# Rack-carrying transport robot

## Who and why
Factories and warehouses move goods on racks by hand. They want a low mobile robot that drives under a rack, lifts it, carries it and sets it down. They run and repair the robots themselves, so downtime and spares count as much as price.

## Goals
- 300 a year, each with one rack
- Factory cost at most €8,000, rack included
- Payload 600 kg; load centre up to 750 mm above the floor and 70 mm off the rack's middle
- Rack takes an 800 × 600 mm pallet
- Lift travel 50 mm, in 15 s or less
- 1.2 m/s laden; stops within 0.8 m
- 8 h mixed shift on one charge

## Site
- Doors 950 mm wide; turns on the spot, with its rack, in a 1.6 m circle
- At most 1.4 m high, so that staff see over it
- Without its rack at most 130 kg, for the workshop hoists
- Restarts fully laden against a 5 mm floor lip
- 5 to 40 °C, dust, mopped floors
- Existing docks: 48 V, two sprung contacts 320 mm apart, 140 mm above the floor

## People
- Works among trained staff on foot, who can stop it from either end
- Orders given standing; its state seen from every side
- No crushed hands when the load comes down
- Takes a 300 N push at 950 mm height
- One person can push a dead robot away, laden, with 200 N

## Upkeep
- Energy pack changed in 10 minutes, a wheel or its drive in an hour, with hand tools

## Maker
A mid-sized machine builder with machining, sheet metal, welding, painting and assembly. Regular suppliers cover castings, forgings, plastics, rubber, extrusions, printed parts, gears, electronics and surface treatment.

**Design reasoning**

**What 600 kg asks for**

The lift raises the payload, a rack of some 16 kg and its own moving frame of 17 kg: 633 × 9.81 = 6.2 kN. Laden, I expect about 731 kg on the floor. I also count on docking errors of 10 mm and 1°.

The rack comes first, because the body has to fit inside it. I make it 940 × 810 mm, which takes the pallet. It measures 838 over its feet, which suits the 950 door. Between the legs are 750 mm. A body 620 wide leaves 65 a side there and 51 at the feet. The rack's underside is at 356 and the lowered deck at 346, so 10 of the 50 mm travel is free and the rack then hangs 40 clear of the floor.

**Keeping the drive wheels pressed down**

Two driven wheels on one axle turn the robot on the spot. Steered drive units at the corners would also do it, but they need more motors, which the €8,000 speaks against. Four castors carry the corners.

Six wheels on a rigid frame lose their grip at the first hollow. Springs could press the drive wheels down, but laden I want about 2.3 kN on the pair, and the empty robot weighs only 1.1 kN: such springs would lift it off its castors. So each drive wheel shares a rocker with the front castor on its side, and its grip grows with the load. The pins stand 135 ahead of the axle. With the load central they carry 4.0 kN, and the wheels get 180/315 of it, or 2.3 kN. The rated pull of 600 N then needs a friction of 0.26.

The frame stands on two pins and two rear castors, so braking must not tip it. With the load 70 ahead and the robot docked 10 too deep, the load's centre lies 152 behind the pins and 670 above them: it nods at 9.81 × 152/670 = 2.2 m/s². The brakes give 2 × 4 N m × 12 / 0.09 m = 1070 N, or 1.5 m/s².

**A drive in 132 mm**

Between the rocker's outer face and the chassis web there are 132 mm. A catalogue motor with brake and encoder behind it is mostly longer. I build a frameless motor into a turned aluminium housing, with the brake on the shaft's inner end and a round servo drive on the end lid. That takes 130 mm with its screw heads. The wheel sits on a bought 12:1 planetary reducer with sealed output bearings.

- Rated: 2.4 × 12 × 0.95 = 27 N m a wheel; peak 76 N m, against the reducer's 80.
- Speed: 1.2 m/s is 127 rpm at the wheel and 1530 at the motor, which reaches 1600.
- A 5 mm lip under 100 mm castors asks 0.484 of their load. With the load in the middle the rear pair carries 2.9 kN, so with rolling drag it takes 1470 N, or 66 N m a wheel. A 9:1 reducer would peak at 57 and stay stuck.

The gears can be driven backwards, so with the brakes released a dead robot rolls. A worm drive wouldn't. A standby battery and a rear button release the brakes.

Tyres wear and the owner pays for them, so they are bought press-on rings. In the cold the aluminium rim shrinks 0.03 mm more than the tyre's steel band. I turn the seat to 156.10 +0.04/0, which leaves about 0.03 mm of grip at 5 °C.

**Lifting level with one motor**

A scissor lift closed to 120 mm on 500 mm arms would need 6.2 / 0.247 = 25 kN sideways, and would fill the space for the electronics. Four separate actuators need four motors and a control that keeps them level. I take four Tr20 × 4 screws, joined by one 06B chain to one 200 W worm gearmotor. That choice serves the cost.

At 35 % thread efficiency the torque is 6200 × 0.004 / (2π × 0.35) = 11.3 N m, before the chain's loss, of 15 rated. At 75 rpm the deck rises 5 mm/s. The threads hold the load without power. Bronze nuts run on the screws, and four 20 mm posts in bronze bushes take the side forces. Each nut has a grease nipple behind a plug in the shell. A switch strip under the deck's rim stops it from sinking on a hand.

Two 60 × 60 × 2.5 steel tubes carry the deck. Half the load over their 500 span bends each with 194 N m, or 19 MPa. The deck is 5 mm aluminium, 6.4 kg; in steel it would be 18.6 and take most of my mass margin.

**Chassis, shells and mast**

A casting would need patterns and more machining. At 300 a year I weld the chassis: a 6 mm S355 plate, two bent 3 mm webs and two cross tubes, all laser cut or sawn. The seats of the lift are faced after welding, because the heat pulls the plate. The battery, 48 V to suit the docks and 40 Ah, slides in from the rear between the webs.

The large shells are vacuum formed in 3 mm ABS. An injection tool of perhaps €150,000 would add €100 to each robot over five years. The screen's housing and the camera hood are small and full of screw bosses, so those are moulded. Two laser scanners at opposite corners look out through a slot between shell and band.

An extruded aluminium mast carries the touchscreen at 1155. A push of 300 N at 950 puts 193 N m on its foot. Across the front bolt holes over the post's cap, that 8 mm S355 plate sees 193,000 / 1515 = 127 MPa.

**Wiring, assembly and service**

Each wheel drive has one hybrid cable with a slack loop for the rocker's swing. The head's loom runs inside the mast, and no cable goes to the deck. A safety relay cuts the drives and shuts the brakes, while the computers stay on.

We weld and machine the chassis, fit posts and gearmotor, then lower the lift frame on with its four screws set to one gauge block. Chain, electronics tray, rockers, shells, mast, top panel and deck follow. For service a floor guard comes off, the pivot pin draws inward and the rocker drops out with its wheels. The deck's M6 nuts take eye bolts for the hoist.

**Check against the brief**

- Cost: not shown; parts and labour, with rated scanners, have to be costed against the €8,000 before release. Formed shells, a welded chassis, one lift motor and simple scanners serve it.
- Payload and load centre: the lift holds by calculation, with 11.3 N m of 15 before the chain's loss and, with the load 70 to one side, 19 × 220/150 = 28 MPa of 235 in a beam. Chassis and rockers have still to be worked out at the worst load position; the standing rack is to be tested. As simple beams of S235 with the other bars' 1.5 mm walls, its end bars would see 196 MPa of 235 under a spread load, but about 260 under a full pallet set lengthwise, and 260 × 525/455 = 300 with it 70 toward one end. So they are S355 with 3 mm walls: 300 × 1.46 / 2.34 = 187 MPa of 355, for 2 kg more.
- Pallet: its size fits on 940 × 810.
- Lift: met, 50 mm in 10 s of the 15 allowed.
- Speed and stop: forward met by calculation on a dry floor, 0.49 m of braking and 0.12 of reaction, 0.61 of 0.8; it needs a friction of about 0.45, so a wet floor is to be tested, and if the wheels slip there, they need a tyre with more grip. Reverse missed: a high load far back unloads the drive wheels, and I estimate nearly 0.9 m from 1.2 m/s. The controls must limit reverse to 1.0 m/s, for an estimated 0.7 m. That limit isn't in the model yet, and I ask the buyer whether the slower reverse will do.
- Shift: 200 W estimated for 8 h is 1600 of 1920 Wh; to be tested.
- Door and circle: met, 838 wide of 950 and 1432 across of 1600.
- Height: met, 1240 of 1400.
- Mass: about 115 kg by estimate, without the support rollers and ballast asked for below; to be weighed.
- 5 mm lip: missed with the load at its rear limit, where the rear castors carry 3.7 kN and ask 1.8 kN of the drives' 1.69. With the load in the middle it takes 1470 N forward and 1680 in reverse. Forward is to be tested, as it needs a friction of about 0.6; in reverse the pull also lightens the drive wheels, so they would probably slip. Castors large enough would raise deck and rack, so I ask the buyer: may it back off and take the lip with a short run? That run is to be tested too.
- Temperature, dust and mopping: to be tested.
- Dock: met, contacts 320 apart at 140.
- Stopping by staff: a button at each end, but under a rack the rear one lies 100 mm in from its edge; to be tested.
- Orders and state: screen met, its middle at 1155. A tall load hides the stack light from behind; only the lit corners show there, so they repeat its three colours, behind colourless lenses.
- Hands: missed at the rack's feet, where nothing senses a hand as they come down. The switch strip guards the deck's edge; to be tested. Each foot needs a light, loose collar that hangs almost to the floor, rides over the lip on a bevelled edge and slides up as the rack lands. A hand could lift it too, so whether it keeps fingers out is to be tested.
- 300 N push: the mast's foot holds, at 127 MPa of 355; the chassis plate under its post is to be tested. Sideways it is missed without a load: the robot tips, with 285 N m against about 1125 × 0.24 = 270, as the castors stand further in than the tyres. Support rollers must widen its stand, close to the shell between castors and drive wheels, as the castors swing out almost to the shell. Their gap over the lip, the lean it allows and any low ballast, within the 130 kg, have to be worked out for a safe margin. Pushed forward without a load, the frame nods about its pins on to the front buffers: 300 × 0.87 = 261 N m, where even 1125 N over the axle would hold only 1125 × 0.135 = 152. Whether it then stays up on the front castors must be worked out too, and the ballast placed to suit.
- Dead robot: 731 × 9.81 × 0.02 = 143 N; to be tested. There is no hand crank, so it leaves with its load up.
- Repair times: to be tested.

Three more weak spots are mine. The scanners are small and cheap but have no PL d rating, so among people the guard fields can't count as certified protection. Scanners rated PL d must replace them, though they need a taller slot and undo a saving named under Cost. The model that follows has none of the changes I still ask for, and it can't be released without those to scanners, feet, reverse speed and stand. The rack stops 20 behind the mast, and a load flush with its front edge passes the stack light by about 4 mm at the worst docking error. Above 1.15 m the head leans back past the mast, so taller loads would have to stand about 20 mm back from the front edge: can the buyer see to that?

design.py (build123d, millimetres) builds the pieces and their assembly, and ends with product, the parts list, where each made piece names the folder of its shop programs. Its other words: bodies: what moves as one, the first standing still; joins: how the copies of a body hold; joints: a tree, each at 0 in the pose drawn; stops: copies that meet at the end of a range; couples: gears, screws, belts and cables; followers: pushed along until they touch; rolls: how it runs on the floor; cables: drawn only; order: each copy with the way it comes from, and how far; show: about six seconds of the product at work; along: threaded on before the wire is fixed; carries: the load of its use; yearly: how many are made in a year; spec: the ratings, loads, sizes and flows of such a product; drives: what moves each axis; tools: tool points with their payload; tolerances: datums, sizes and fits that matter, by piece. Part 1 of 5:

FILE: design.py
"""Rack-lifting mobile robot, 600 kg class. The front is toward -y; the origin is on the floor under the drive axle."""

import math
from functools import cache

from build123d import *


SIDES = (1, -1)  # the robot's left, then its right
BASE = (Align.CENTER, Align.CENTER, Align.MIN)
HANG = (Align.CENTER, Align.CENTER, Align.MAX)
PITCH = {3: 0.5, 4: 0.7, 5: 0.8, 6: 1, 8: 1.25, 10: 1.5, 12: 1.75}  # ISO 261 coarse threads
CLEAR = {3: 3.4, 4: 4.5, 5: 5.5, 6: 6.6, 8: 9, 10: 11}  # ISO 273 clearance holes
TAP_DRILL = {3: 2.5, 4: 3.3, 5: 4.2, 6: 5, 8: 6.8, 10: 8.5}
SUNK = 2.24  # head of an ISO 10642 screw, in diameters
CLINCH_HOLE, INSERT_HOLE = 4.2, 5  # for M3 self-clinching standoffs and M4 heat-set inserts
CLINCH_NUT = {4: (5.4, 7.9), 5: (6.4, 8.7)}  # self-clinching nuts: hole and body
RIVET_NUT = (9, 11)  # countersunk M6 blind rivet nut: hole and head


def ring_of(circle, count, start=0):
    """Points evenly spaced on a pitch circle."""
    return [(circle / 2 * math.cos(a), circle / 2 * math.sin(a)) for a in (math.radians(start + 360 * k / count) for k in range(count))]


def square_of(across, along, x=0, y=0):
    """The four corners of a hole pattern about (x, y)."""
    return [(x + a * across / 2, y + b * along / 2) for b in (-1, 1) for a in SIDES]


# Shells
BODY_W, BODY_L, BODY_R = 620, 900, 85
SHELL, DRAFT = 3, 1  # formed wall and its draft
SKIRT_Z, SHOULDER_Z, SHOULDER_R = 28, 206, 16
WAIST_W, WAIST_L, WAIST_R, WAIST_DRAFT, WAIST_ROOT, WAIST_TOP = 440, 720, 45, 2, 10, 260
TRAY_Z, TRAY_TOP, TRAY_R, TRAY_LIP, TRAY_INSET = WAIST_TOP + 3, 277, 12, 8, 8.5
BAND_Z, BAND_TOP, BAND_R = TRAY_TOP + 1, 331, 8  # band and tray stand flush, with a seam that takes up their trimming
BAND_OPENING = (524, 774, 40, 1)  # width, length, corner, middle
SLOT_L, SLOT_H, SLOT_Z, BUTTON_Z, BUTTON_X = 76, 12, 300, 297, 154
STOP_HOLE, POWER_HOLE, STOP_TRAVEL = 22.3, 16.2, 4  # IEC 60947 panel holes
STOP_OUT = 15  # buttons and switch end 10 behind the bumpers
LENS_H, LENS_ARC, LENS_Z = 22, 91, 301
WINDOW_CUTTER, WINDOW_STANDOFF, WINDOW_ARC = 40, 6, 68  # the round cutter's path outside the wall
EYE_D, EYE_Z = 14, 160
CORNER = (BODY_W / 2 - BODY_R, BODY_L / 2 - BODY_R)
BLOCK = (24, 20, 12)  # bonded screw blocks
FLOOR_Z, FLOOR_T, FLOOR_GAP = 31, 3, 5
ROCKER_WAY, WHEEL_WELL, GUARD_END = (88, 85), (203, -88, 126), -45  # the floor is open outside x and ahead of y
FLOOR_TOP = FLOOR_Z + FLOOR_T
BLOCK_IN = SHELL + BLOCK[1] / 2 + (FLOOR_TOP + BLOCK[2] - SKIRT_Z) * math.tan(math.radians(DRAFT))
SKIRT_SCREWS = [(s * (BODY_W / 2 - BLOCK_IN), y) for y in (-200, 200) for s in SIDES] + [(s * 100, e * (BODY_L / 2 - BLOCK_IN)) for e in (-1, 1) for s in SIDES]
BAND_SCREWS = [(s * 280, y) for y in (-230, 230) for s in SIDES] + [(s * 134, y) for y in (-419, 400) for s in SIDES]
BAND_POST, BAND_POST_HOLE = (14, BAND_TOP - TRAY_Z - 2 * SHELL), 12  # the tray hangs on posts under these screws
BUMPER_L, BUMPER_H, BUMPER_OUT, BUMPER_Z = 430, 16, 25, 39
# Each bumper is pressed onto two dovetail rails; its lead and plug pass between them
RAIL_L, RAIL_X, RAIL_T, RAIL_FOOT, RAIL_HEAD, RAIL_SCREWS, RAIL_WAY = 200, 110, 5, 8, 9.6, (-80, 80), 10
CONTACT, CONTACT_BLOCK, CONTACT_X, CONTACT_Z, CONTACT_SCREWS, CONTACT_POCKET = (80, 16, 5), (100, 32, 6), 160, 140, 56, 10  # charging contacts at the rear
DOOR, DOOR_H, DOOR_Z, DOOR_SCREWS = (212, 118, 2), 112, 107, [(s * 96, 0) for s in SIDES]  # the battery's door at the rear
DOOR_CUTTER, DOOR_STANDOFF, DOOR_TRAVEL = 100, 30, 96  # the round cutter's path that opens the wall behind it, 166 wide
SCANNER_AT, SCANNER_BASE, SCANNER_SCREWS, SCANNER_WAY = (256, -394), 54, 40, 16
SCANNERS = [(s * SCANNER_AT[0], s * SCANNER_AT[1]) for s in SIDES]
SCANNER_FEET = [(x + u, y + v) for x, y in SCANNERS for u, v in ring_of(SCANNER_SCREWS * math.sqrt(2), 4)]

# Top panel and deck
PANEL_W, PANEL_L, PANEL_R, PANEL_T = 600, 880, 75, 4
PANEL_TOP = BAND_TOP + PANEL_T
PANEL_GAP, WIPER, WIPER_GAP = 4, (10, 3), 0.2  # round the lift frame
PANEL_BUTTONS = [(178, -414), (212, -399)]
TOWER_AT, TOWER_D, TOWER_FOOT, TOWER_SCREWS, TOWER_POLE, TOWER_TIER = (-179, -413), 45, 56, 44, 427, 59
DECK_W, DECK_L, DECK_T, DECK_Y, DECK_TOP, DECK_R = 596, 800, 5, 22, 346, (20, 70)
DECK_SCREWS = (-252, -100, 95, 314)  # their nuts also take the M6 eye bolts by which the robot is hoisted
PINCH_W, PINCH_T, PINCH_AT, PINCH_WAY = 12, 3, (245, -20), 8  # a switch strip under the deck's whole rim, and the hole for its lead
TOWER_BOLTS = [(TOWER_AT[0] + x, TOWER_AT[1] + y) for x, y in ring_of(TOWER_SCREWS, 3, 30)]

# Mast and head
MAST_W, MAST_D, MAST_L, MAST_R, MAST_Y, MAST_WALL = 184, 32, 826, 5, -409, 3
MAST_RIB, MAST_RIB_X, MAST_SCREW_Y, MAST_TAP, HEAD_TAP = 10, 62, 8, (6, 19), (5, 10)
MAST_FRONT = MAST_Y - MAST_D / 2
STRIP_W, STRIP_T, STRIP_GROOVE = 20, 4, 6
COVE_R, COVE_EDGE = 15, 1  # the blend from band to mast
HEAD_W, HEAD_H, HEAD_D, HEAD_R, HEAD_LEAN = 272, 180, 42, 24, 20
HEAD_AT = (0, -436, 1155)  # middle of the glass
HEAD_WALL, HEAD_DRAFT, BEZEL_D, HEAD_EDGE = 2.5, 1.5, 10, 6
GLASS_W, GLASS_H, GLASS_T, LCD = 264, 172, 2, (229, 149, 5)
HEAD_SCREWS, HEAD_BOSS_Z = square_of(242, 120), -16
HEAD_BOLTS = square_of(2 * MAST_RIB_X, 26, 0, -51)
HEAD_WAY, HEAD_PLATE, SPEAKER_X = (44, 20, -52), (150, 136, 2), -103
SCREEN_COMPUTER, SCREEN_COMPUTER_Y = (110, 72), 18
HOOD_Z, HOOD_ROOT, HOOD_FACE, HOOD_OUT, HOOD_RISE, HOOD_LEAN = 1016, (112, 74), (94, 54), 39, 8, 10
HOOD_SCREWS, HOOD_WALL = [(s * 50, 0) for s in SIDES], 2.5
FUNNEL_FRAME, FUNNEL_MOUTH, FUNNEL_THROAT, FUNNEL_D, FUNNEL_SCREWS = (88, 48), (72, 36), (34, 20), 12, 60
MAST_WAY, MAST_ACCESS = 16, 8  # cable and driver holes behind the hood

# Chassis
PLATE_W, PLATE_L, PLATE_T, PLATE_Z = 460, 790, 6, 165
PLATE_TOP = PLATE_Z + PLATE_T
SEAT_T = 5  # what is left where the seats of the lift are faced, after welding
SEAT_Z = PLATE_Z + SEAT_T
# x, y, width and length, on both sides; the last two clear a rocker's nose and its drive's flanges
PLATE_WINDOWS = [(0, 105, 130, 390), (0, -368, 130, 34), (146, 110, 76, 120), (128, -358, 52, 50), (147, -45, 50, 90), (246, -290, 80, 136), (242, 0, 80, 90)]
WEB_X, WEB_T, WEB_L, WEB_FLANGE, WEB_BEND, WEB_BREAK, WEB_BREAK_H = 85, 3, 760, 30, 3, 160, 10
WEB_SCREW_X, GUARD_SCREWS, FLOOR_SCREWS = 103, (-240, -95), (-368, 95, 240, 368)
WEB_SCREWS = sorted(GUARD_SCREWS + FLOOR_SCREWS)
WEB_WINDOWS, WEB_WINDOW = (-200, 0, 200), (60, 70, 95)
GUSSET, GUSSET_Y = (108, 70, 16, 5), (-259, 241)  # reach, depth at the web and at the tip, thickness
TUBE_L, TUBE_W, TUBE_H, TUBE_WALL = 510, 60, 30, 2.5
TUBE_Z, TUBE_NOTCH = PLATE_Z - TUBE_H, TUBE_W + 0.4
CASTOR_X, CASTOR_Y, CASTOR_D, CASTOR_TRAIL, CASTOR_PLATE, CASTOR_SCREWS, CASTOR_SWING = 210, 350, 100, 35, 96, 76, 96
PAD_T = 8
CASTOR_H = TUBE_Z - PAD_T
PIVOT_X, PIVOT_Y, PIVOT_Z, PIVOT_D = 215, -135, 80, 20
LUG_W, LUG_T, LUG_GAP, SHIM = 44, 8, 45.2, (28, 1)  # shims of 0.1 to 1 are chosen to suit the welded lugs: 2 in all between them, and 2 under the circlip
LUG_FLARE, LUG_EAR_W, LUG_EAR_H, LUG_NOTCH_R = 15, 8, 25, 4  # each lug straddles the cross tube, and is welded across its bottom and up both side walls
KEEPER_AT, KEEPER_NOTCH = 15.5, 7.4  # a screw's head lies in a notch of the pin's head, so that the bushes turn and not the pin
POST_W, POST_D, POST_WALL, POST_Y, POST_TOP, POST_CAP = 100, 50, 3, -315, 300, (160, 62, 8)
FOOT_T, FOOT_BOLTS, FOOT_WAY = 8, square_of(132, 34), (80, 20)
FOOT_Z = POST_TOP + POST_CAP[2]
MAST_Z = FOOT_Z + FOOT_T
PILLAR_D, PILLAR_TAP, PILLARS = 20, (6, 15), [(s * 196, y) for y in (-272, -62, 220) for s in SIDES]
# The battery slides in from the rear on two angles, under both cross tubes; its ear is screwed to the rear one.
BATTERY, BATTERY_Z, BATTERY_END, BATTERY_EAR, BATTERY_RAIL = (160, 500, 80), 53, CASTOR_Y + TUBE_W / 2, (150, 3, 107), (20, 2)
BATTERY_SCREWS, BATTERY_PLUG, BATTERY_PLUG_AT = (-60, 60), (56, 26, 36), (42, 84)

# Rockers and wheel drives
WHEEL_D, TYRE_W, TYRE_T, TYRE_OUT = 180, 50, 12, 66
AXLE_Z = WHEEL_D / 2
ROCKER_T, ROCKER_TAIL = 10, 124
ROCKER_FACE = PIVOT_X + ROCKER_T / 2
ROCKER_EDGE = [(-394, TUBE_Z), (-288, TUBE_Z), (-215, 62), (-135, 50), (-45, 48), (45, 70), (120, 110), (120, ROCKER_TAIL), (40, ROCKER_TAIL),
               (-40, 141), (-92, 120), (-178, 120), (-262, 172), (-310, 172), (-355, 148), (-394, 143)]
ROCKER_WINDOW, ROCKER_R = (-210, 104, 64, 26, -29), 30
BOSS_D, BOSS_L, BUSH_D, BUSH_L, BUSH_FLANGE = 38, 40, 23, 16.5, 1.5
BUFFER_D, BUFFER_H, BUFFER_STUD, BUFFER_AT = 30, 20, (8, 8), ((180, -335), (PIVOT_X, 90))  # over the castor's pad, and over the rocker's tail
BUFFERS = [(s * x, y) for s in SIDES for x, y in BUFFER_AT]
# Along a drive's axis z = 0 is the rocker's outer face, and +z points outward.
DRIVE_D, FLANGE_D, FLANGE_T, FLANGE_PCD = 104, 134, 10, 119
DRIVE_BOLTS, REDUCER_SCREWS, REDUCER_SINK = ring_of(FLANGE_PCD, 8, 22.5), ring_of(FLANGE_PCD, 4), (9.5, 5.5)
MOTOR_OD, MOTOR_GAP_D, MOTOR_GAP, MOTOR_BORE, MOTOR_STACK, MOTOR_LEN, MOTOR_RIM, MOTOR_SLOTS, MOTOR_POLES = 85, 63, 0.6, 51, 23, 34, 2.2, 18, 20
STACK_Z, WALL_Z, HOUSING_END, SPIGOT_Z, SPIGOT_D = -29, -36, -47, -37, 99
SHIELD_D, SHIELD_Z, PILOT_D, PILOT_H = 90, 1, 60, 3
BALL_BORE, BALL_OD, BALL_W, BALL_RING = 15, 32, 9, 20.4  # bearing 6002
BALL_SEAT, BALL_JOURNAL = BALL_OD - 0.02, BALL_BORE + 0.01  # N7 and k5
LEAD_WAY = (41.5, 120, 12)  # radius, angle and diameter of the hole for the motor's leads
BRAKE_OD, BRAKE_L, BRAKE_PCD, BRAKE_FLANGE, BRAKE_DISC, BRAKE_PLATE, BRAKE_HUB = 87, 42.3, 72, 6, 6, 5, (24, 18)
BRAKE_SCREWS = ring_of(BRAKE_PCD, 3, 60)
SHAFT_D, SHAFT_END, SHAFT_TIP, MAGNET, HOLDER_D, HOLDER_L = 14, -90, 32, (6, 2.5), 10, 17
KEY_W, KEY_L, KEY_DEEP, SHAFT_KEYS = 5, 16, 3, (22, -62)  # DIN 6885 keyways
COVER_END, COVER_BAND, COVER_SCREW_Z, GLAND_D, GLAND_Z = -122, (-88, -112.5), (-42, -117.5), 16, -101
LID_END, LID_FLOOR, LID_TOP = -128, -124, -113  # the lid goes on last, once the leads are plugged in to its drive
COVER_SCREW_ANGLES, SERVO_SCREWS, SERVO_D, SERVO_H = (90, 210, 330), ring_of(64, 3, 60), 84, 14
SERVO_SOCKET, SERVO_SOCKETS = (12, 10, 8), {"supply": (21, 190), "motor": (34, 300), "brake": (30, 50)}  # radius and angle of each
RATIO, OUTPUT_Z, OUTPUT_PILOT, WHEEL_BOLTS = 12, 54, 40, ring_of(68, 8, 22.5)
RIM_BORE, RIM_WEB, CAP_D, CAP_T, CAP_SCREWS = 138, 6, 162, 2, ring_of(138, 8)
RIM_D = WHEEL_D - 2 * TYRE_T
RIM_SEAT, RIM_SEAT_OVER = RIM_D + 0.1, 0.04  # ISO 286 s7, pressed into the H7 bore of the tyre's steel band

# Lift
STROKE, LEAD, SCREW_D, THREAD_DEEP, THREAD_ROOT = 50, 4, 20, 2.25, 1.5  # ISO 2904 Tr20 x 4, with play on the flanks
OVERRUN = 1  # from each end of the stroke to its hard stop
LIFT_X, LIFT_Y, GUIDE_AHEAD = 150, (-215, 285), 75
JACKS = [(s * LIFT_X, y) for y in LIFT_Y for s in SIDES]
GUIDES = [(x, y - GUIDE_AHEAD) for x, y in JACKS]
# The pieces of a jack and a guide post have z = 0 on their seat. A jack's screws stand where a key reaches them from below.
JACK_D, JACK_FLANGE, JACK_FLANGE_T, JACK_NECK, JACK_END, JACK_SCREWS = 56, 78, 10, 14.5, -32, [ring_of(67, 8)[k] for k in (0, 3, 5)]
DOUBLE_BORE, DOUBLE_OD, DOUBLE_W, DOUBLE_RING = 15, 35, 15.9, 21  # bearing 3202
COLLAR_D, SEAL_W = 30, 7  # DIN 3760 seal 30 x 47 x 7
TAPER_BORE, TAPER_OD, TAPER_W, TAPER_Z = 20, 47, 15.25, -9  # bearing 30204
CHAIN_PITCH, ROLLER_D, CHAIN_INNER, CHAIN_W, CHAIN_H, CHAIN_Z = 9.525, 6.3, 5.72, 11.8, 8.26, 22  # ISO 606 06B-1
TEETH, TOOTH_T, SPROCKET_OD, SPROCKET_HUB, SPROCKET_L = 15, 5.3, 49.7, 34, 25
SPROCKET_R = CHAIN_PITCH / 2 / math.sin(math.pi / TEETH)
SPROCKET_KEY, SPROCKET_KEY_L, SPROCKET_KEY_DEEP, SPROCKET_KEY_Z = 6, 20, 3.5, 32  # DIN 6885
SCREW_END, SCREW_THREAD, SCREW_TOP = -50, 64, 160
GEARMOTOR_AT, GEARMOTOR_SCREWS, GEARMOTOR_PILOT, IDLER_AT = (0, LIFT_Y[0]), square_of(54, 54), 40, (-15, -156)
# The idler runs in the side that is slack while lifting. Its two slots lie along the chain's pull, which passes between their screws.
TENSIONER, TENSIONER_SCREWS, TENSIONER_TRAVEL, TENSIONER_PULL, IDLER_TOP = (120, 30, 8), [(s * 45, PIVOT_Y) for s in SIDES], 10, 49, 8.5
SLIDE, SLIDE_AT, SLIDE_RAMP, SLIDE_SCREWS = (30, 36, 15), (165, 25), 30, [(-8, -7), (-8, 7)]  # carries the middle of each long run
BEAM, BEAM_WALL, BEAM_ENDS, BEAM_PLUG = 60, 2.5, (-328, 342), (5, 17)
BEAM_SEAT, BEAM_HOLE = 32, 8  # these only give room to screws, posts and screw tips
BEAM_Z = DECK_TOP - DECK_T - BEAM
TIE, TIE_WALL = 40, 2  # the ties are as deep as the beams, so that the raised frame still shuts the panel's opening
SEAT_PAD = (42, GUIDE_AHEAD + 64)  # welded under a beam, then faced and bored for a nut and a bush
NUT_Z = BEAM_Z - SEAT_T
NUT_D, NUT_FLANGE, NUT_FLANGE_T, NUT_L, NUT_SPIGOT, NUT_SCREWS = 35, 58, 10, 36, (30, 2), 45
NIPPLE_Z, NIPPLE_TAP, NIPPLE_WAY = -30, (6, 6), 16  # a grease gun reaches each nut through a plugged hole in the waist
GUIDE_D, GUIDE_PLAY, GUIDE_FOOT, GUIDE_SPIGOT, GUIDE_TAPS, WASHER = 20, 0.15, 28, 16, ((6, 14), (10, 22)), (28, 5)
GUIDE_SHOULDER = NUT_Z - NUT_L - OVERRUN - SEAT_Z
GUIDE_TOP = NUT_Z + NUT_SPIGOT[1] + STROKE + OVERRUN - SEAT_Z
FLAG, FLAG_Z = (20, 60, 3), BEAM_Z - 20  # its lower edge passes a sensor at each end of the stroke
SENSOR_AT, SENSOR_Z, SENSOR_SLOT = (101, -176), (FLAG_Z, FLAG_Z + STROKE), (8, 8.5)
BRACKET_W, BRACKET_T, BRACKET_FOOT, BRACKET_SCREWS = 30, 3, 44, [(-32, -8), (-32, 8)]

# Electronics
SHELF, SHELF_Y, SHELF_T, SHELF_RISE, SHELF_FEET = (236, 584), 30, 3, 35, square_of(210, 282, 0, 85)  # it covers the chain's cross runs too
SHELF_WAYS = [(SENSOR_AT[0] + 15, SENSOR_AT[1] - 54, 60, 146), (*IDLER_AT, 36, 36)]
SHELF_TIES = [(x, y) for y in (-250, 316) for x in range(-60, 61, 30)]  # holes for cable ties
SHELF_TOP = PLATE_TOP + SHELF_RISE + SHELF_T
# place, length, width and height of each unit; its two screws stand EAR beyond its ends
UNITS = {"Safety relay": ((-60, -96), 76, 56, 44), "Lift driver": ((56, -94), 96, 56, 30), "Chassis computer": ((-42, 2), 120, 86, 38), "Inertial unit": ((66, 0), 28, 28, 14),
         "Bus block": ((78, 60), 50, 36, 26), "Contactor": ((78, 130), 44, 44, 40), "Fuse holder": ((66, 205), 56, 24, 22), "Converter": ((-45, 200), 104, 52, 30),
         "Charge relay": ((58, 244), 50, 26, 26), "Release battery": ((-50, 247), 96, 36, 44)}
EAR = 6
BOARD, BOARD_AT, BOARD_T, BOARD_RISE, BOARD_SCREWS = (140, 90), (-38, 112), 1.6, 10, square_of(130, 80)
SOCKET_PITCH, SOCKET_Y = 17, 36
SOCKET_ROWS = (("Stack light", "Power button", "Front lights", "Head", "Mast lights", "Enable"), ("Supply", None, "Rear lights", "Relay", "Computer", "Bus", "Brakes"))
SOCKETS = {name: ((k - 3) * SOCKET_PITCH, e * SOCKET_Y) for e, row in zip((-1, 1), SOCKET_ROWS) for k, name in enumerate(row) if name}

# Rack
RACK_W, RACK_L, RACK_H, BAR, BAR_WALL, END_WALL, RACK_RAIL_Z = 810, 940, 386, 30, 1.5, 3, 140  # the end bars carry the long ones
DOCK_GAP = 20  # from the mast's back to the rack, so that mast and stack light stay clear when the robot stops off its mark
RACK_FRONT = MAST_Y + MAST_D / 2 + DOCK_GAP
RACK_FOOT, RACK_FOOT_T, RACK_CROSS = 58, 5, 155
RACK_Y, RACK_PITCH = RACK_FRONT + RACK_L / 2, (RACK_W - BAR) / 4
RACK_LEGS = square_of(RACK_W - BAR, RACK_L - BAR, 0, RACK_Y)


# Outlines of turned pieces: (diameter, z), or (diameter, z, chamfer) where that corner is broken.
HOUSING_OUTSIDE = [(FLANGE_D, FLANGE_T, 0.5), (FLANGE_D, 0, 0.5), (DRIVE_D - 0.06, 0), (DRIVE_D - 0.06, SPIGOT_Z, 0.5), (SPIGOT_D - 0.1, SPIGOT_Z), (SPIGOT_D - 0.1, HOUSING_END, 0.5)]
HOUSING_INSIDE = [(SHIELD_D, FLANGE_T, 0.5), (SHIELD_D, SHIELD_Z), (MOTOR_OD + 0.05, SHIELD_Z, 0.5), (MOTOR_OD + 0.05, STACK_Z), (82.5, STACK_Z), (82.5, WALL_Z),
                  (BALL_SEAT, WALL_Z, 0.5), (BALL_SEAT, WALL_Z - BALL_W), (27, WALL_Z - BALL_W), (27, HOUSING_END)]
HOUSING_GROOVES, GROOVE = (-16, -23, -30), (3, 4)  # cooling grooves: width and depth
SHIELD_OUTSIDE = [(SHIELD_D - 0.09, SHIELD_Z, 0.7), (SHIELD_D - 0.09, FLANGE_T), (PILOT_D - 0.04, FLANGE_T), (PILOT_D - 0.04, FLANGE_T + PILOT_H, 0.5)]
# This bearing slips to where the shaft puts it, and retaining compound holds it there.
SHIELD_INSIDE = [(BALL_OD + 0.04, SHIELD_Z, 0.5), (BALL_OD + 0.04, FLANGE_T + 0.4), (27, FLANGE_T + 0.4), (27, FLANGE_T + PILOT_H)]
SHAFT_OUTSIDE = [(SHAFT_D - 0.01, SHAFT_TIP, 0.5), (SHAFT_D - 0.01, 11), (BALL_JOURNAL, 11, 0.3), (BALL_JOURNAL, SHIELD_Z), (19, SHIELD_Z), (19, -1), (55, -1, 0.5), (55, STACK_Z + MOTOR_STACK + 2),
                 (MOTOR_BORE - 0.04, STACK_Z + MOTOR_STACK + 2), (MOTOR_BORE - 0.04, STACK_Z - 2, 0.5), (19, STACK_Z - 2), (19, WALL_Z), (BALL_JOURNAL, WALL_Z), (BALL_JOURNAL, -46, 0.3),
                 (SHAFT_D - 0.01, -46), (SHAFT_D - 0.01, SHAFT_END, 0.5)]
HOLDER_OUTSIDE = [(HOLDER_D, -HOLDER_L, 0.5), (HOLDER_D, 0), (MAGNET[0], 0), (MAGNET[0], MAGNET[1] - 0.2, 0.3)]
COVER_D = DRIVE_D - 0.4
COVER_OUTSIDE = [(COVER_D, SPIGOT_Z), (COVER_D, COVER_END)]
COVER_INSIDE = [(SPIGOT_D, SPIGOT_Z, 0.5), (SPIGOT_D, COVER_BAND[0]), (93, COVER_BAND[0]), (93, COVER_BAND[1]), (SPIGOT_D, COVER_BAND[1]), (SPIGOT_D, COVER_END, 0.5)]
LID_OUTSIDE = [(SPIGOT_D - 0.1, LID_TOP, 0.5), (SPIGOT_D - 0.1, COVER_END), (COVER_D, COVER_END), (COVER_D, LID_END, 1.5)]
LID_INSIDE = [(SERVO_D + 2, LID_TOP, 0.5), (SERVO_D + 2, LID_FLOOR), (0, LID_FLOOR)]
RIM_OUTSIDE = [(CAP_D, TYRE_OUT - TYRE_W - 2), (CAP_D, TYRE_OUT - TYRE_W), (RIM_SEAT, TYRE_OUT - TYRE_W), (RIM_SEAT, TYRE_OUT, 1)]
RIM_INSIDE = [(RIM_BORE, TYRE_OUT - TYRE_W - 2, 1), (RIM_BORE, OUTPUT_Z - 2), (100, OUTPUT_Z - 2), (100, OUTPUT_Z), (OUTPUT_PILOT, OUTPUT_Z, 0.5), (OUTPUT_PILOT, OUTPUT_Z + RIM_WEB)]
RIM_RECESS = [(124, TYRE_OUT, 0.5), (124, OUTPUT_Z + RIM_WEB)]
BOSS_OUTSIDE = [(BOSS_D - 0.1, BOSS_L / 2, 1), (BOSS_D - 0.1, -BOSS_L / 2, 1)]
PIN_GROOVE, PIN_GROOVE_W = LUG_GAP + 2 * LUG_T + 2 * SHIM[1] + 0.2, 1.3  # DIN 471
PIN_OUTSIDE = [(PIVOT_D - 0.04, -PIN_GROOVE - 4.5, 1), (PIVOT_D - 0.04, 0), (28, 0), (28, 4, 0.5)]
JACK_OUTSIDE = [(JACK_D - 0.05, JACK_END, 0.5), (JACK_D - 0.05, 0), (JACK_FLANGE, 0), (JACK_FLANGE, JACK_FLANGE_T, 0.5), (JACK_D, JACK_FLANGE_T), (JACK_D, JACK_NECK, 0.5)]
JACK_UPPER = [(TAPER_OD - 0.04, JACK_NECK, 0.5), (TAPER_OD - 0.04, TAPER_Z), (40, TAPER_Z), (40, TAPER_Z - 3), (29, TAPER_Z - 3), (29, JACK_END + DOUBLE_W)]
JACK_LOWER = [(DOUBLE_OD - 0.02, JACK_END, 0.5), (DOUBLE_OD - 0.02, JACK_END + DOUBLE_W), (29, JACK_END + DOUBLE_W)]
SCREW_LOWER = [(12, SCREW_END, 1.2), (12, JACK_END - 1), (9.4, JACK_END - 1), (9.4, JACK_END + 2), (DOUBLE_BORE, JACK_END + 2, 0.3), (DOUBLE_BORE, JACK_END + DOUBLE_W + 1),
               (TAPER_BORE + 0.02, JACK_END + DOUBLE_W + 1, 0.5), (TAPER_BORE + 0.02, TAPER_Z + TAPER_W), (COLLAR_D, TAPER_Z + TAPER_W, 1.2)]
SCREW_UPPER = [(SCREW_D - 0.01, SCREW_TOP, 2.5), (SCREW_D - 0.01, SCREW_THREAD), (15, SCREW_THREAD), (15, SCREW_THREAD - 8), (SCREW_D - 0.01, SCREW_THREAD - 8), (SCREW_D - 0.01, CHAIN_Z - TOOTH_T / 2),
               (COLLAR_D, CHAIN_Z - TOOTH_T / 2)]
NUT_OUTSIDE = [(NUT_D, -NUT_L, 0.5), (NUT_D, -NUT_FLANGE_T), (NUT_FLANGE, -NUT_FLANGE_T, 0.5), (NUT_FLANGE, 0), (NUT_SPIGOT[0] - 0.05, 0), (NUT_SPIGOT[0] - 0.05, NUT_SPIGOT[1], 0.5)]
BUSH_INSIDE = [(GUIDE_D, -NUT_L, 0.7), (GUIDE_D, NUT_SPIGOT[1])]
GUIDE_OUTSIDE = [(GUIDE_D - GUIDE_PLAY, GUIDE_TOP, 1), (GUIDE_D - GUIDE_PLAY, GUIDE_SHOULDER), (GUIDE_FOOT, GUIDE_SHOULDER, 0.5), (GUIDE_FOOT, 0), (GUIDE_SPIGOT - 0.05, 0), (GUIDE_SPIGOT - 0.05, -3.5, 0.5)]
WASHER_OUTSIDE = [(WASHER[0], WASHER[1], 0.5), (WASHER[0], 0)]
PILLAR_L = BAND_TOP - PLATE_TOP


def broken(outline, before, after):
    """An outline's corners as (diameter, z), with its chamfers; before and after are the points that it comes from and goes to."""
    points, out = [before, *outline, after], []
    for a, b, c in zip(points, points[1:], points[2:]):
        for other in (a, c) if len(b) == 3 else ():
            length = math.hypot((other[0] - b[0]) / 2, other[1] - b[1])
            out.append((b[0] + (other[0] - b[0]) * b[2] / length, b[1] + (other[1] - b[1]) * b[2] / length))
        out += [b] * (len(b) == 2)
    return out


def half_section(outline):
    """The sketch that a turned piece is revolved from: a closed outline of (diameter, z)."""
    with BuildSketch(Plane.XZ) as section:
        with BuildLine():
            Polyline([(d / 2, z) for d, z in broken(outline, outline[-1], outline[0])], close=True)
        make_face()
    return section.sketch


def solid_section(outline):
    """The same for a piece without a bore."""
    return half_section([(0, outline[0][1]), *outline, (0, outline[-1][1])])


def rounded(width, length, radius, z=0, grow=0, y=0):
    """A level rectangle with round corners, grown all round by grow."""
    with BuildSketch(Plane(origin=(0, y, z))) as outline:
        RectangleRounded(width + 2 * grow, length + 2 * grow, radius + grow)
    return outline.sketch


def tube_section(width, height, wall):
    """Cold-formed hollow section, EN 10219."""
    with BuildSketch() as section:
        RectangleRounded(width, height, 2 * wall)
        RectangleRounded(width - 2 * wall, height - 2 * wall, wall, mode=Mode.SUBTRACT)
    return section.sketch


def drilled_depth(size, depth):
    return depth + 3 * PITCH[size]


@cache
def blind_thread(size, depth):
    """The room of a blind tapped hole that goes down from z = 0."""
    core, deep = TAP_DRILL[size], drilled_depth(size, depth)
    with BuildPart() as room:
        revolve(half_section([(0, 0), (size, 0), (size, -depth), (core, -depth), (core, -deep), (0, -deep - 0.3 * core)]), Axis.Z)
    return room.part


def facing(at, way, across=None):
    """A place whose z axis points that way."""
    return Location(Plane(origin=at, x_dir=across, z_dir=way))


def radial(angle, radius, z):
    way = (math.cos(math.radians(angle)), math.sin(math.radians(angle)), 0)
    return facing((radius * way[0], radius * way[1], z), way, (0, 0, 1))


def on_wall(end, x, z, foot=SKIRT_Z):
    """A place on the leaning front (end = -1) or rear wall of a shell, z outward and y up."""
    lean = math.radians(DRAFT)
    return facing((x, end * (BODY_L / 2 - (z - foot) * math.tan(lean)), z), (0, end * math.cos(lean), math.sin(lean)), (-end, 0, 0))


def slope(height, angle=DRAFT):
    return height * math.tan(math.radians(angle))


def on_waist(side, y, z):
    """A place on the leaning left (side = 1) or right wall of the waist, z outward."""
    lean = math.radians(WAIST_DRAFT)
    return facing((side * (WAIST_W / 2 - slope(z - SHOULDER_Z, WAIST_DRAFT)), y, z), (side * math.cos(lean), 0, math.sin(lean)), (0, side, 0))


def polar(radius, angle):
    return radius * math.cos(math.radians(angle)), radius * math.sin(math.radians(angle))


UP, DOWN = (0, 0, 1), (0, 0, -1)
HEAD = Location(HEAD_AT, (90 - HEAD_LEAN, 0, 0))  # z out of the glass, y up along it
HEAD_BACK = HEAD * Pos(0, 0, -HEAD_D)
MAST_SLANT = Pos(0, -MAST_Y, -MAST_Z) * HEAD_BACK  # the same face on the mast
HOOD = facing((0, MAST_FRONT, HOOD_Z), (0, -1, 0), (1, 0, 0))
MAST_HOOD = Pos(0, -MAST_Y, -MAST_Z) * HOOD
HOOD_FRONT = Location((0, HOOD_RISE, HOOD_OUT), (-HOOD_LEAN, 0, 0))


# ---------------------------------------------------------------- shells

def lower_form(wall=0, past=0):
    """The lower shell as a solid, less wall all round; past carries it on beyond both trimmed edges."""
    with BuildPart() as form:
        extrude(rounded(BODY_W, BODY_L, BODY_R, SKIRT_Z - past, slope(past) - wall), SHOULDER_Z - wall - SKIRT_Z + past, taper=DRAFT)
        fillet(form.edges().group_by(Axis.Z)[-1], SHOULDER_R - wall)
        extrude(rounded(WAIST_W, WAIST_L, WAIST_R, SHOULDER_Z - wall, slope(wall, WAIST_DRAFT) - wall), WAIST_TOP - SHOULDER_Z + wall + past, taper=WAIST_DRAFT)
        fillet(form.faces().filter_by(Plane.XY).sort_by(Axis.Z)[1].inner_wires().edges(), WAIST_ROOT + wall)
    return form.part


BUMPERS = [on_wall(e, 0, BUMPER_Z) for e in (-1, 1)]
RAILS = [bumper * Pos(s * RAIL_X, 0) for bumper in BUMPERS for s in SIDES]
CHARGERS, DOORWAY = [on_wall(1, s * CONTACT_X, CONTACT_Z) for s in SIDES], on_wall(1, 0, DOOR_Z)
CONTACT_HOLES = [(s * CONTACT_SCREWS / 2, 0) for s in SIDES]
GREASE_WAYS = [on_waist(s, y, NUT_Z + NIPPLE_Z) for y in LIFT_Y for s in SIDES]
# place and diameter of each hole through the lower shell
SKIRT_HOLES = ([(on_wall(-1, 0, EYE_Z), EYE_D)] + [(rail * Pos(x, 0), CLEAR[4]) for rail in RAILS for x in RAIL_SCREWS] + [(bumper, RAIL_WAY) for bumper in BUMPERS]
               + [(charger * Pos(x, y), CLEAR[5]) for charger in CHARGERS for x, y in CONTACT_HOLES] + [(DOORWAY * Pos(x, y), CLEAR[4]) for x, y in DOOR_SCREWS]
               + [(Pos(x, y, SHOULDER_Z), SCANNER_WAY) for x, y in SCANNERS] + [(Pos(x, y, SHOULDER_Z), 9) for x, y in SCANNER_FEET] + [(place, NIPPLE_WAY) for place in GREASE_WAYS])


def make_lower_shell():
    with BuildPart() as shell:
        add(lower_form())
        add(lower_form(SHELL, 1), mode=Mode.SUBTRACT)
        with BuildSketch(Plane(origin=(0, BODY_L / 2 + DOOR_STANDOFF, DOOR_Z))):
            SlotCenterToCenter(DOOR_TRAVEL, DOOR_CUTTER)
        extrude(amount=DOOR_H / 2, both=True, mode=Mode.SUBTRACT)
        for place, d in SKIRT_HOLES:
            with Locations(place):
                Hole(d / 2, 3 * SHELL)
    return shell.part


def make_battery_door():
    with BuildPart() as door:
        extrude(rounded(*DOOR[:2], 6), DOOR[2])
        with Locations(*DOOR_SCREWS):
            Hole(CLEAR[4] / 2)
    return door.part


def tray_form(wall=0, past=0):
    """The underside of the band as a solid, with the lip that stands in the waist."""
    with BuildPart() as form:
        extrude(rounded(BODY_W, BODY_L, BODY_R, TRAY_TOP + past, slope(past) - wall), TRAY_Z + wall - TRAY_TOP - past, taper=DRAFT)
        fillet(form.edges().group_by(Axis.Z)[0], TRAY_R - wall)
        extrude(rounded(WAIST_W, WAIST_L, WAIST_R, TRAY_Z + wall, slope(wall, WAIST_DRAFT) - TRAY_INSET - wall), -TRAY_LIP - wall - past, taper=WAIST_DRAFT)
        fillet(form.faces().filter_by(Plane.XY).sort_by(Axis.Z)[1].inner_wires().edges(), SHELL + wall)
    return form.part


def make_band_tray():
    with BuildPart() as tray:
        add(tray_form())
        add(tray_form(SHELL, 1), mode=Mode.SUBTRACT)
        with Locations(*[(x, y, TRAY_Z) for x, y in BAND_SCREWS]):
            Hole(CLEAR[5] / 2, 2 * SHELL)  # a size up, so that the tray is set flush before it is tightened
    return tray.part


def make_band_post():
    with BuildPart() as post:
        Cylinder(BAND_POST[0] / 2, BAND_POST[1], align=BASE)
        with Locations((0, 0, 0), (0, 0, BAND_POST[1])):
            Hole(INSERT_HOLE / 2, BAND_POST_HOLE)
    return post.part


def band_form(wall=0, past=0):
    with BuildPart() as form:
        extrude(rounded(BODY_W, BODY_L, BODY_R, BAND_Z - past, slope(past) - wall), BAND_TOP - wall - BAND_Z + past, taper=DRAFT)
        fillet(form.edges().group_by(Axis.Z)[-1], BAND_R - wall)
    return form.part


def band_opening():
    """The band's open top, with the notch that the mast stands in."""
    with BuildSketch() as opening:
        add(rounded(*BAND_OPENING[:3], y=BAND_OPENING[3]))
        with Locations((0, MAST_FRONT - 1)):
            RectangleRounded(MAST_W + 3, 100, MAST_R + 1, align=(Align.CENTER, Align.MIN))
    return opening.sketch


STOPS = [on_wall(-1, BUTTON_X, BUTTON_Z, BAND_Z), on_wall(1, -BUTTON_X, BUTTON_Z, BAND_Z)]
POWER, SLOT = on_wall(-1, -BUTTON_X, BUTTON_Z, BAND_Z), on_wall(-1, 0, SLOT_Z, BAND_Z)
ISOLATOR, RELEASE = on_wall(1, 0, BUTTON_Z, BAND_Z), on_wall(1, BUTTON_X, BUTTON_Z, BAND_Z)  # main switch and brake release at the rear
CORNERS = [Location((a * CORNER[0], b * CORNER[1], LENS_Z), (0, 0, math.degrees(math.atan2(b, a)))) for b in (-1, 1) for a in SIDES]
BAND_HOLES = ([(place, STOP_HOLE) for place in (*STOPS, ISOLATOR, RELEASE)] + [(POWER, POWER_HOLE)] + [(Pos(x, y, BAND_TOP), CLEAR[4]) for x, y in BAND_SCREWS]
              + [(Pos(x, y, BAND_TOP), 20) for x, y in PANEL_BUTTONS] + [(Pos(*TOWER_AT, BAND_TOP), 12)] + [(Pos(x, y, BAND_TOP), 10) for x, y in TOWER_BOLTS])


def corner_window():
    """What a disc cutter sweeps as it opens a corner for its light."""
    with BuildSketch() as window:
        SlotArc(CenterArc((0, 0), BODY_R + WINDOW_STANDOFF, -WINDOW_ARC / 2, WINDOW_ARC), WINDOW_CUTTER)
    return window.sketch


def make_band():
    with BuildPart() as band:
        add(band_form())
        add(band_form(SHELL, 1), mode=Mode.SUBTRACT)
        extrude(Pos(0, 0, BAND_TOP) * band_opening(), -2 * SHELL, mode=Mode.SUBTRACT)
        extrude([corner * corner_window().face() for corner in CORNERS], LENS_H / 2, both=True, mode=Mode.SUBTRACT)
        with BuildSketch(Plane(SLOT)):
            SlotOverall(SLOT_L, SLOT_H)
        extrude(amount=3 * SHELL, both=True, mode=Mode.SUBTRACT)
        for place, d in BAND_HOLES:
            with Locations(place):
                Hole(d / 2, 2 * SHELL)
    return band.part


LENS_R = BODY_R - 0.5


def bent_strip(outer, thickness, angle, height):
    with BuildPart() as strip:
        with BuildSketch(Plane.XZ.rotated((0, 0, -angle / 2))):
            with Locations((outer - thickness / 2, 0)):
                Rectangle(thickness, height)
        revolve(axis=Axis.Z, revolution_arc=angle)
    return strip.part


def make_corner_lens():
    return bent_strip(LENS_R, SHELL, LENS_ARC, LENS_H - 0.2)


def make_shell_block():
    with BuildPart() as block:
        Box(*BLOCK, align=BASE)
        Hole(INSERT_HOLE / 2)
    return block.part


RAIL_SECTION = [(-RAIL_FOOT / 2, 0), (RAIL_FOOT / 2, 0), (RAIL_HEAD / 2, RAIL_T), (-RAIL_HEAD / 2, RAIL_T)]


def make_bumper_rail():
    with BuildPart() as rail:
        with BuildSketch(Plane.YZ):
            Polygon(*RAIL_SECTION, align=None)
        extrude(amount=RAIL_L / 2, both=True)
        with Locations(*[(x, 0) for x in RAIL_SCREWS]):
            Hole(2)
    return rail.part


def make_contact_block():
    with BuildPart() as block:
        extrude(rounded(*CONTACT_BLOCK[:2], 6), CONTACT_BLOCK[2])
        with Locations(*CONTACT_HOLES):  # each takes the nut that clamps a screw to its contact
            Hole(CONTACT_POCKET / 2)
    return block.part


def make_charging_contact():
    with BuildPart() as contact:
        Box(*CONTACT, align=BASE)
        with Locations(*[(x, y, CONTACT[2]) for x, y in CONTACT_HOLES]):
            CounterSinkHole(CLEAR[5] / 2, SUNK * 5 / 2, counter_sink_angle=90)
    return contact.part


def frame_outline(grow):
    """The lift frame from above, grown all round."""
    with BuildSketch() as outline:
        with Locations((0, sum(LIFT_Y) / 2)):
            Rectangle(2 * LIFT_X, LIFT_Y[1] - LIFT_Y[0] + TIE + 2 * grow)
        with Locations(*[(s * LIFT_X, sum(BEAM_ENDS) / 2) for s in SIDES]):
            RectangleRounded(BEAM + 2 * grow, BEAM_ENDS[1] - BEAM_ENDS[0] + 2 * (BEAM_PLUG[0] + grow), grow)
    return outline.sketch


def make_top_panel():
    with BuildPart() as panel:
        with BuildSketch():
            RectangleRounded(PANEL_W, PANEL_L, PANEL_R)
            add(frame_outline(PANEL_GAP), mode=Mode.SUBTRACT)
            with Locations((0, MAST_Y + MAST_D / 2 + 1)):
                RectangleRounded(MAST_W + 4, 100, 3, align=(Align.CENTER, Align.MAX), mode=Mode.SUBTRACT)
        extrude(amount=PANEL_T)
        for d, places in ((CLEAR[6], PILLARS), (CLEAR[4], BAND_SCREWS), (12.2, PANEL_BUTTONS), (12, [TOWER_AT]), (CLINCH_NUT[4][0], TOWER_BOLTS), (PINCH_WAY, [PINCH_AT])):
            with Locations(*places):
                Hole(d / 2)
    return panel.part


DECK_HOLES = [(s * LIFT_X, y) for y in DECK_SCREWS for s in SIDES]


def deck_outline(inset=0):
    with BuildSketch() as outline:
        with Locations((0, DECK_Y)):
            Rectangle(DECK_W - 2 * inset, DECK_L - 2 * inset)
        fillet(outline.vertices().group_by(Axis.Y)[0], DECK_R[0] - inset)
        fillet(outline.vertices().group_by(Axis.Y)[-1], DECK_R[1] - inset)
    return outline.sketch


def make_deck():
    with BuildPart() as deck:
        extrude(deck_outline(), DECK_T)
        with Locations(*[(x, y, DECK_T) for x, y in DECK_HOLES]):
            CounterSinkHole(CLEAR[6] / 2, SUNK * 6 / 2, counter_sink_angle=90)
    return deck.part


# ---------------------------------------------------------------- mast and head

MAST_BOLTS = square_of(2 * MAST_RIB_X, 2 * MAST_SCREW_Y)


def mast_section():
    """The extrusion: three rooms, two solid ribs for the screws, and a groove for a light strip in each edge."""
    inside, side_room = MAST_D - 2 * MAST_WALL, MAST_W / 2 - STRIP_GROOVE - MAST_WALL - MAST_RIB_X - MAST_RIB / 2
    with BuildSketch() as section:
        RectangleRounded(MAST_W, MAST_D, MAST_R)
        RectangleRounded(2 * MAST_RIB_X - MAST_RIB, inside, 3, mode=Mode.SUBTRACT)
        with GridLocations(2 * MAST_RIB_X + MAST_RIB + side_room, 0, 2, 1):
            RectangleRounded(side_room, inside, 3, mode=Mode.SUBTRACT)
        with GridLocations(MAST_W, 0, 2, 1):
            Rectangle(2 * STRIP_GROOVE, STRIP_W + 0.2, mode=Mode.SUBTRACT)
    return section.sketch


def make_mast():
    with BuildPart() as mast:
        extrude(mast_section(), MAST_L)
        split(bisect_by=Plane(MAST_SLANT), keep=Keep.BOTTOM)  # the head lies on this face
        with Locations(*[MAST_SLANT * Pos(x, y) for x, y in HEAD_BOLTS]):
            add(blind_thread(*HEAD_TAP), mode=Mode.SUBTRACT)
        with Locations(*[facing((x, y, 0), DOWN) for x, y in MAST_BOLTS]):
            add(blind_thread(*MAST_TAP), mode=Mode.SUBTRACT)
        with Locations(MAST_HOOD):
            Hole(MAST_WAY / 2, 2 * MAST_WALL)
        with Locations(*[MAST_HOOD * Pos(x, y) for x, y in HOOD_SCREWS]):
            Hole(CLEAR[3] / 2, 2 * MAST_WALL)
        with Locations(*[MAST_HOOD * Pos(x, y, -MAST_D) for x, y in HOOD_SCREWS]):
            Hole(MAST_ACCESS / 2, 2 * MAST_WALL)
    return mast.part


STRIP_L = MAST_L - 22


def make_light_strip():
    """Lies flat: x along the mast's depth, y up. Its upper end follows the slant under the head."""
    low = STRIP_L - STRIP_W / math.tan(math.radians(HEAD_LEAN))
    with BuildPart() as strip:
        with BuildSketch():
            Polygon((-STRIP_W / 2, 0), (STRIP_W / 2, 0), (STRIP_W / 2, STRIP_L), (STRIP_W / 2 - 3, STRIP_L), (-STRIP_W / 2, low + 8), align=None)
        extrude(amount=STRIP_T / 2, both=True)
    return strip.part

def make_mast_foot():
    """The origin lies under the middle of the mast."""
    back = POST_Y - MAST_Y
    with BuildPart() as foot:
        with BuildSketch():
            RectangleRounded(MAST_W, MAST_D, MAST_R)
            with Locations((0, (back + POST_CAP[1] / 2) / 2)):
                RectangleRounded(POST_CAP[0], back + POST_CAP[1] / 2, 6)
            RectangleRounded(*FOOT_WAY, 8, mode=Mode.SUBTRACT)
            with GridLocations(MAST_W, 0, 2, 1):  # ways for the light strips' leads
                SlotOverall(20, 10, mode=Mode.SUBTRACT)
        extrude(amount=FOOT_T)
        with Locations(*MAST_BOLTS):
            Hole(CLEAR[6] / 2)
        with Locations(*[(x, y + back) for x, y in FOOT_BOLTS]):
            Hole(CLEAR[8] / 2)
    return foot.part


def make_mast_cove():
    """The origin lies in the corner between the band's top and the mast's front; a piece of its own"""
    side = COVE_R + COVE_EDGE
    with BuildPart() as cove:
        with BuildSketch(Plane.YZ):
            Rectangle(side, side, align=(Align.MAX, Align.MIN))
            with Locations((-side, side)):
                Circle(COVE_R, mode=Mode.SUBTRACT)
        extrude(amount=MAST_W / 2, both=True)
    return cove.part


def head_tub(wall=0):
    with BuildPart() as tub:
        extrude(rounded(HEAD_W, HEAD_H, HEAD_R, -BEZEL_D, -wall), BEZEL_D - HEAD_D + wall, taper=HEAD_DRAFT)
        fillet(tub.edges().group_by(Axis.Z)[0], HEAD_EDGE - wall)
    return tub.part


GRILLE = [(SPEAKER_X + x, y) for x, y in [(0, 0), *ring_of(16, 6), *ring_of(32, 12)]]


def make_head_back():
    well = HEAD_D + HEAD_BOSS_Z
    with BuildPart() as back:
        add(head_tub())
        add(head_tub(HEAD_WALL), mode=Mode.SUBTRACT)
        with Locations(*[(x, y, -HEAD_D + 1) for x, y in HEAD_SCREWS]):  # screw wells
            Cone(5.9, 5.4, well - 1, align=BASE)
        with Locations(*[(x, y, -HEAD_D) for x, y in HEAD_SCREWS]):
            Cone(3.9, 3.4, well - HEAD_WALL, align=BASE, mode=Mode.SUBTRACT)
            Hole(1.6)
        with BuildSketch(Plane.XY.offset(-HEAD_D)):
            with Locations(*HEAD_BOLTS):
                Circle(CLEAR[5] / 2)
            with Locations(*GRILLE):
                Circle(2)
            with Locations((0, HEAD_WAY[2])):
                SlotOverall(*HEAD_WAY[:2])
        extrude(amount=HEAD_WALL, mode=Mode.SUBTRACT)
    return back.part


def bezel_room():
    """The hollow behind the bezel's ledge."""
    with BuildPart() as room:
        extrude(rounded(HEAD_W, HEAD_H, HEAD_R, -BEZEL_D, -HEAD_WALL), BEZEL_D - GLASS_T - HEAD_WALL, taper=HEAD_DRAFT)
    return room.part


def make_head_bezel():
    ledge = -GLASS_T - HEAD_WALL
    with BuildPart() as bezel:
        extrude(rounded(HEAD_W, HEAD_H, HEAD_R, -BEZEL_D), BEZEL_D, taper=HEAD_DRAFT)
        fillet(bezel.edges().group_by(Axis.Z)[-1], 1.5)
        add(bezel_room(), mode=Mode.SUBTRACT)
        extrude(rounded(GLASS_W, GLASS_H, HEAD_R - 4, 0, 0.3), -GLASS_T, mode=Mode.SUBTRACT)
        extrude(rounded(LCD[0] + 4, LCD[1] + 4, 3), ledge, mode=Mode.SUBTRACT)
        with Locations(*[(x, y, HEAD_BOSS_Z) for x, y in HEAD_SCREWS]):
            Cone(3, 3.2, ledge - HEAD_BOSS_Z, align=BASE)
            Cone(1.2, 1.1, 10, align=BASE, mode=Mode.SUBTRACT)
    return bezel.part


COMPUTER_FEET = square_of(SCREEN_COMPUTER[0] - 8, SCREEN_COMPUTER[1] - 8, 0, SCREEN_COMPUTER_Y)


def make_head_plate():
    with BuildPart() as plate:
        with BuildSketch():
            with Locations((0, -6)):
                RectangleRounded(*HEAD_PLATE[:2], 6)
            with Locations((0, HEAD_WAY[2])):
                SlotOverall(*HEAD_WAY[:2], mode=Mode.SUBTRACT)
        extrude(amount=HEAD_PLATE[2])
        with Locations(*HEAD_BOLTS):
            Hole(CLEAR[5] / 2)
        with Locations(*COMPUTER_FEET):
            Hole(CLINCH_HOLE / 2)
    return plate.part


def hood_form(wall=0):
    with BuildPart() as form:
        loft([rounded(*HOOD_ROOT, 14, 0, -wall), HOOD_FRONT * rounded(*HOOD_FACE, 9, -wall, -wall * 0.8)], ruled=True)
    return form.part


def hood_window():
    with BuildPart() as window:
        extrude(rounded(FUNNEL_FRAME[0] - 8, FUNNEL_FRAME[1] - 5, 4, HOOD_OUT - 9, y=HOOD_RISE), 20, taper=-1)
    return window.part


def make_camera_hood():
    with BuildPart() as hood:
        add(hood_form())
        add(hood_form(HOOD_WALL), mode=Mode.SUBTRACT)
        with BuildPart(mode=Mode.PRIVATE) as bosses:
            with Locations(*HOOD_SCREWS):
                Cone(2.9, 3.3, HOOD_OUT + 5, align=BASE)
            add(hood_form(HOOD_WALL / 2), mode=Mode.INTERSECT)
        add(bosses.part)
        with Locations(*HOOD_SCREWS):
            Cone(1.2, 1.1, 10, align=BASE, mode=Mode.SUBTRACT)
        add(hood_window(), mode=Mode.SUBTRACT)
    return hood.part


def funnel_form(wall=0):
    with BuildPart() as form:
        loft([rounded(*FUNNEL_MOUTH, 2, 1.5, wall), rounded(*FUNNEL_THROAT, 2, 1.5 - FUNNEL_D, wall)], ruled=True)
    return form.part


def make_camera_bezel():
    with BuildPart() as bezel:
        extrude(rounded(*FUNNEL_FRAME, 5), 1.5)
        add(funnel_form(2))
        with Locations(*[(s * FUNNEL_SCREWS / 2, 0, 1.5 - FUNNEL_D) for s in SIDES]):
            Cone(2.3, 2.5, FUNNEL_D - 2, align=BASE)
            Cone(0.9, 0.85, 6, align=BASE, mode=Mode.SUBTRACT)
        add(funnel_form(), mode=Mode.SUBTRACT)
    return bezel.part


# ---------------------------------------------------------------- chassis

SLIDE_FEET = [(s * (SLIDE_AT[0] + x), SLIDE_AT[1] + y) for s in SIDES for x, y in SLIDE_SCREWS]
JACK_FEET = [(x + math.copysign(1, x) * u, y + v) for x, y in JACKS for u, v in JACK_SCREWS]
# tapped holes in the chassis plate, by size
PLATE_TAPS = {3: SCANNER_FEET, 4: SHELF_FEET + SLIDE_FEET, 5: [(SENSOR_AT[0] + u, SENSOR_AT[1] + v) for u, v in BRACKET_SCREWS] + TENSIONER_SCREWS, BUFFER_STUD[0]: BUFFERS}
PLATE_SEATS = [(JACK_D, JACK_FLANGE + 2, JACKS), (GUIDE_SPIGOT, GUIDE_FOOT + 4, GUIDES)]  # bore, faced diameter and places


def make_chassis_plate():
    with BuildPart() as plate:
        with BuildSketch():
            RectangleRounded(PLATE_W, PLATE_L, 10)
            with Locations(*[Location(at, 45) for at in SCANNERS]):  # ears for the scanners
                RectangleRounded(SCANNER_BASE + 2, SCANNER_BASE + 2, 8)
            with Locations(*[(x * 0.9, y * 0.955) for x, y in SCANNERS]):
                Circle(30)
            for x, y, width, length in PLATE_WINDOWS:
                with Locations(*{(s * x, y) for s in SIDES}):
                    RectangleRounded(width, length, 12, mode=Mode.SUBTRACT)
        extrude(amount=PLATE_T)
        plain = [(CLEAR[5], JACK_FEET), (CLEAR[6], PILLARS), (GEARMOTOR_PILOT + 0.3, [GEARMOTOR_AT]), (12, [(0, POST_Y)]),
                 (CLEAR[6], [(GEARMOTOR_AT[0] + x, GEARMOTOR_AT[1] + y) for x, y in GEARMOTOR_SCREWS])]
        for d, places in plain + list(PLATE_TAPS.items()):
            with Locations(*places):
                Hole(d / 2)
        for bore, faced, places in PLATE_SEATS:
            with Locations(*[(x, y, PLATE_T) for x, y in places]):
                CounterBoreHole(bore / 2, faced / 2, PLATE_T - SEAT_T)
    return plate.part


WEB_H = PLATE_Z - FLOOR_TOP
WEB_NOTCHES = [e * y for e in (-1, 1) for y in (-PIVOT_Y, CASTOR_Y)]


def angle_section(foot, height, thickness, bend):
    """A bent angle on Plane.XZ: upright at x = 0 to thickness, the foot toward +x."""
    with BuildSketch(Plane.XZ) as section:
        Polygon((0, 0), (foot, 0), (foot, thickness), (thickness, thickness), (thickness, height), (0, height), align=None)
        fillet(section.vertices().sort_by_distance((thickness, thickness, 0))[0], bend)
        fillet(section.vertices().sort_by_distance((0, 0, 0))[0], bend + thickness)
    return section.sketch


def make_chassis_web():
    with BuildPart() as web:
        extrude(angle_section(WEB_FLANGE, WEB_H, WEB_T, WEB_BEND), WEB_L / 2, both=True)
        with BuildSketch(Plane.YZ):
            with Locations(*[(y, WEB_H) for y in WEB_NOTCHES]):
                Rectangle(TUBE_NOTCH, 2 * TUBE_H)
            with Locations(*[(y, WEB_WINDOW[2] - FLOOR_TOP) for y in WEB_WINDOWS]):
                RectangleRounded(*WEB_WINDOW[:2], 15)
            Rectangle(WEB_BREAK, 2 * WEB_BREAK_H)  # the flange is broken where the wheel drive swings
        extrude(amount=WEB_FLANGE, mode=Mode.SUBTRACT)
        with Locations(*[(WEB_SCREW_X - WEB_X, y, 0) for y in WEB_SCREWS]):
            Hole(CLINCH_NUT[5][0] / 2, 2 * WEB_T)
    return web.part


def make_battery_rail():
    leg, wall = BATTERY_RAIL
    with BuildPart() as rail:
        with BuildSketch():
            Polygon((0, 0), (leg, 0), (leg, wall), (wall, wall), (wall, leg), (0, leg), align=None)
        extrude(amount=BATTERY[1] / 2, both=True)
    return rail.part


def make_jack_gusset():
    """Lies flat, with the corner between web and plate at the origin."""
    with BuildPart() as gusset:
        with BuildSketch():
            Polygon((6, 0), (GUSSET[0], 0), (GUSSET[0], -GUSSET[2]), (12, -GUSSET[1]), (0, -GUSSET[1]), (0, -6), align=None)
        extrude(amount=GUSSET[3] / 2, both=True)
    return gusset.part


def sawn_tube(width, height, wall, length):
    with BuildPart() as tube:
        extrude(tube_section(width, height, wall), length / 2, both=True)
    return tube.part


TUBE_HOLES, TUBE_HOLE = [facing((0, TUBE_H / 2, x), (0, 1, 0)) for x, _ in TENSIONER_SCREWS], 8  # room for the tips of the tensioner's screws
TUBE_NUTS = [facing((TUBE_W / 2, 0, x), (1, 0, 0)) for x in BATTERY_SCREWS]


def make_cross_tube():
    with BuildPart() as tube:
        add(sawn_tube(TUBE_W, TUBE_H, TUBE_WALL, TUBE_L))
        with Locations(*TUBE_HOLES):
            Hole(TUBE_HOLE / 2, 2 * TUBE_WALL)
        with Locations(*TUBE_NUTS):
            CounterSinkHole(RIVET_NUT[0] / 2, RIVET_NUT[1] / 2, 2 * TUBE_WALL, counter_sink_angle=90)
    return tube.part


def make_mast_post():
    return sawn_tube(POST_W, POST_D, POST_WALL, POST_TOP - PLATE_TOP)


def make_post_cap():
    with BuildPart() as cap:
        extrude(rounded(*POST_CAP[:2], 6), POST_CAP[2])
        with Locations(*FOOT_BOLTS):
            Hole(4)
    return cap.part
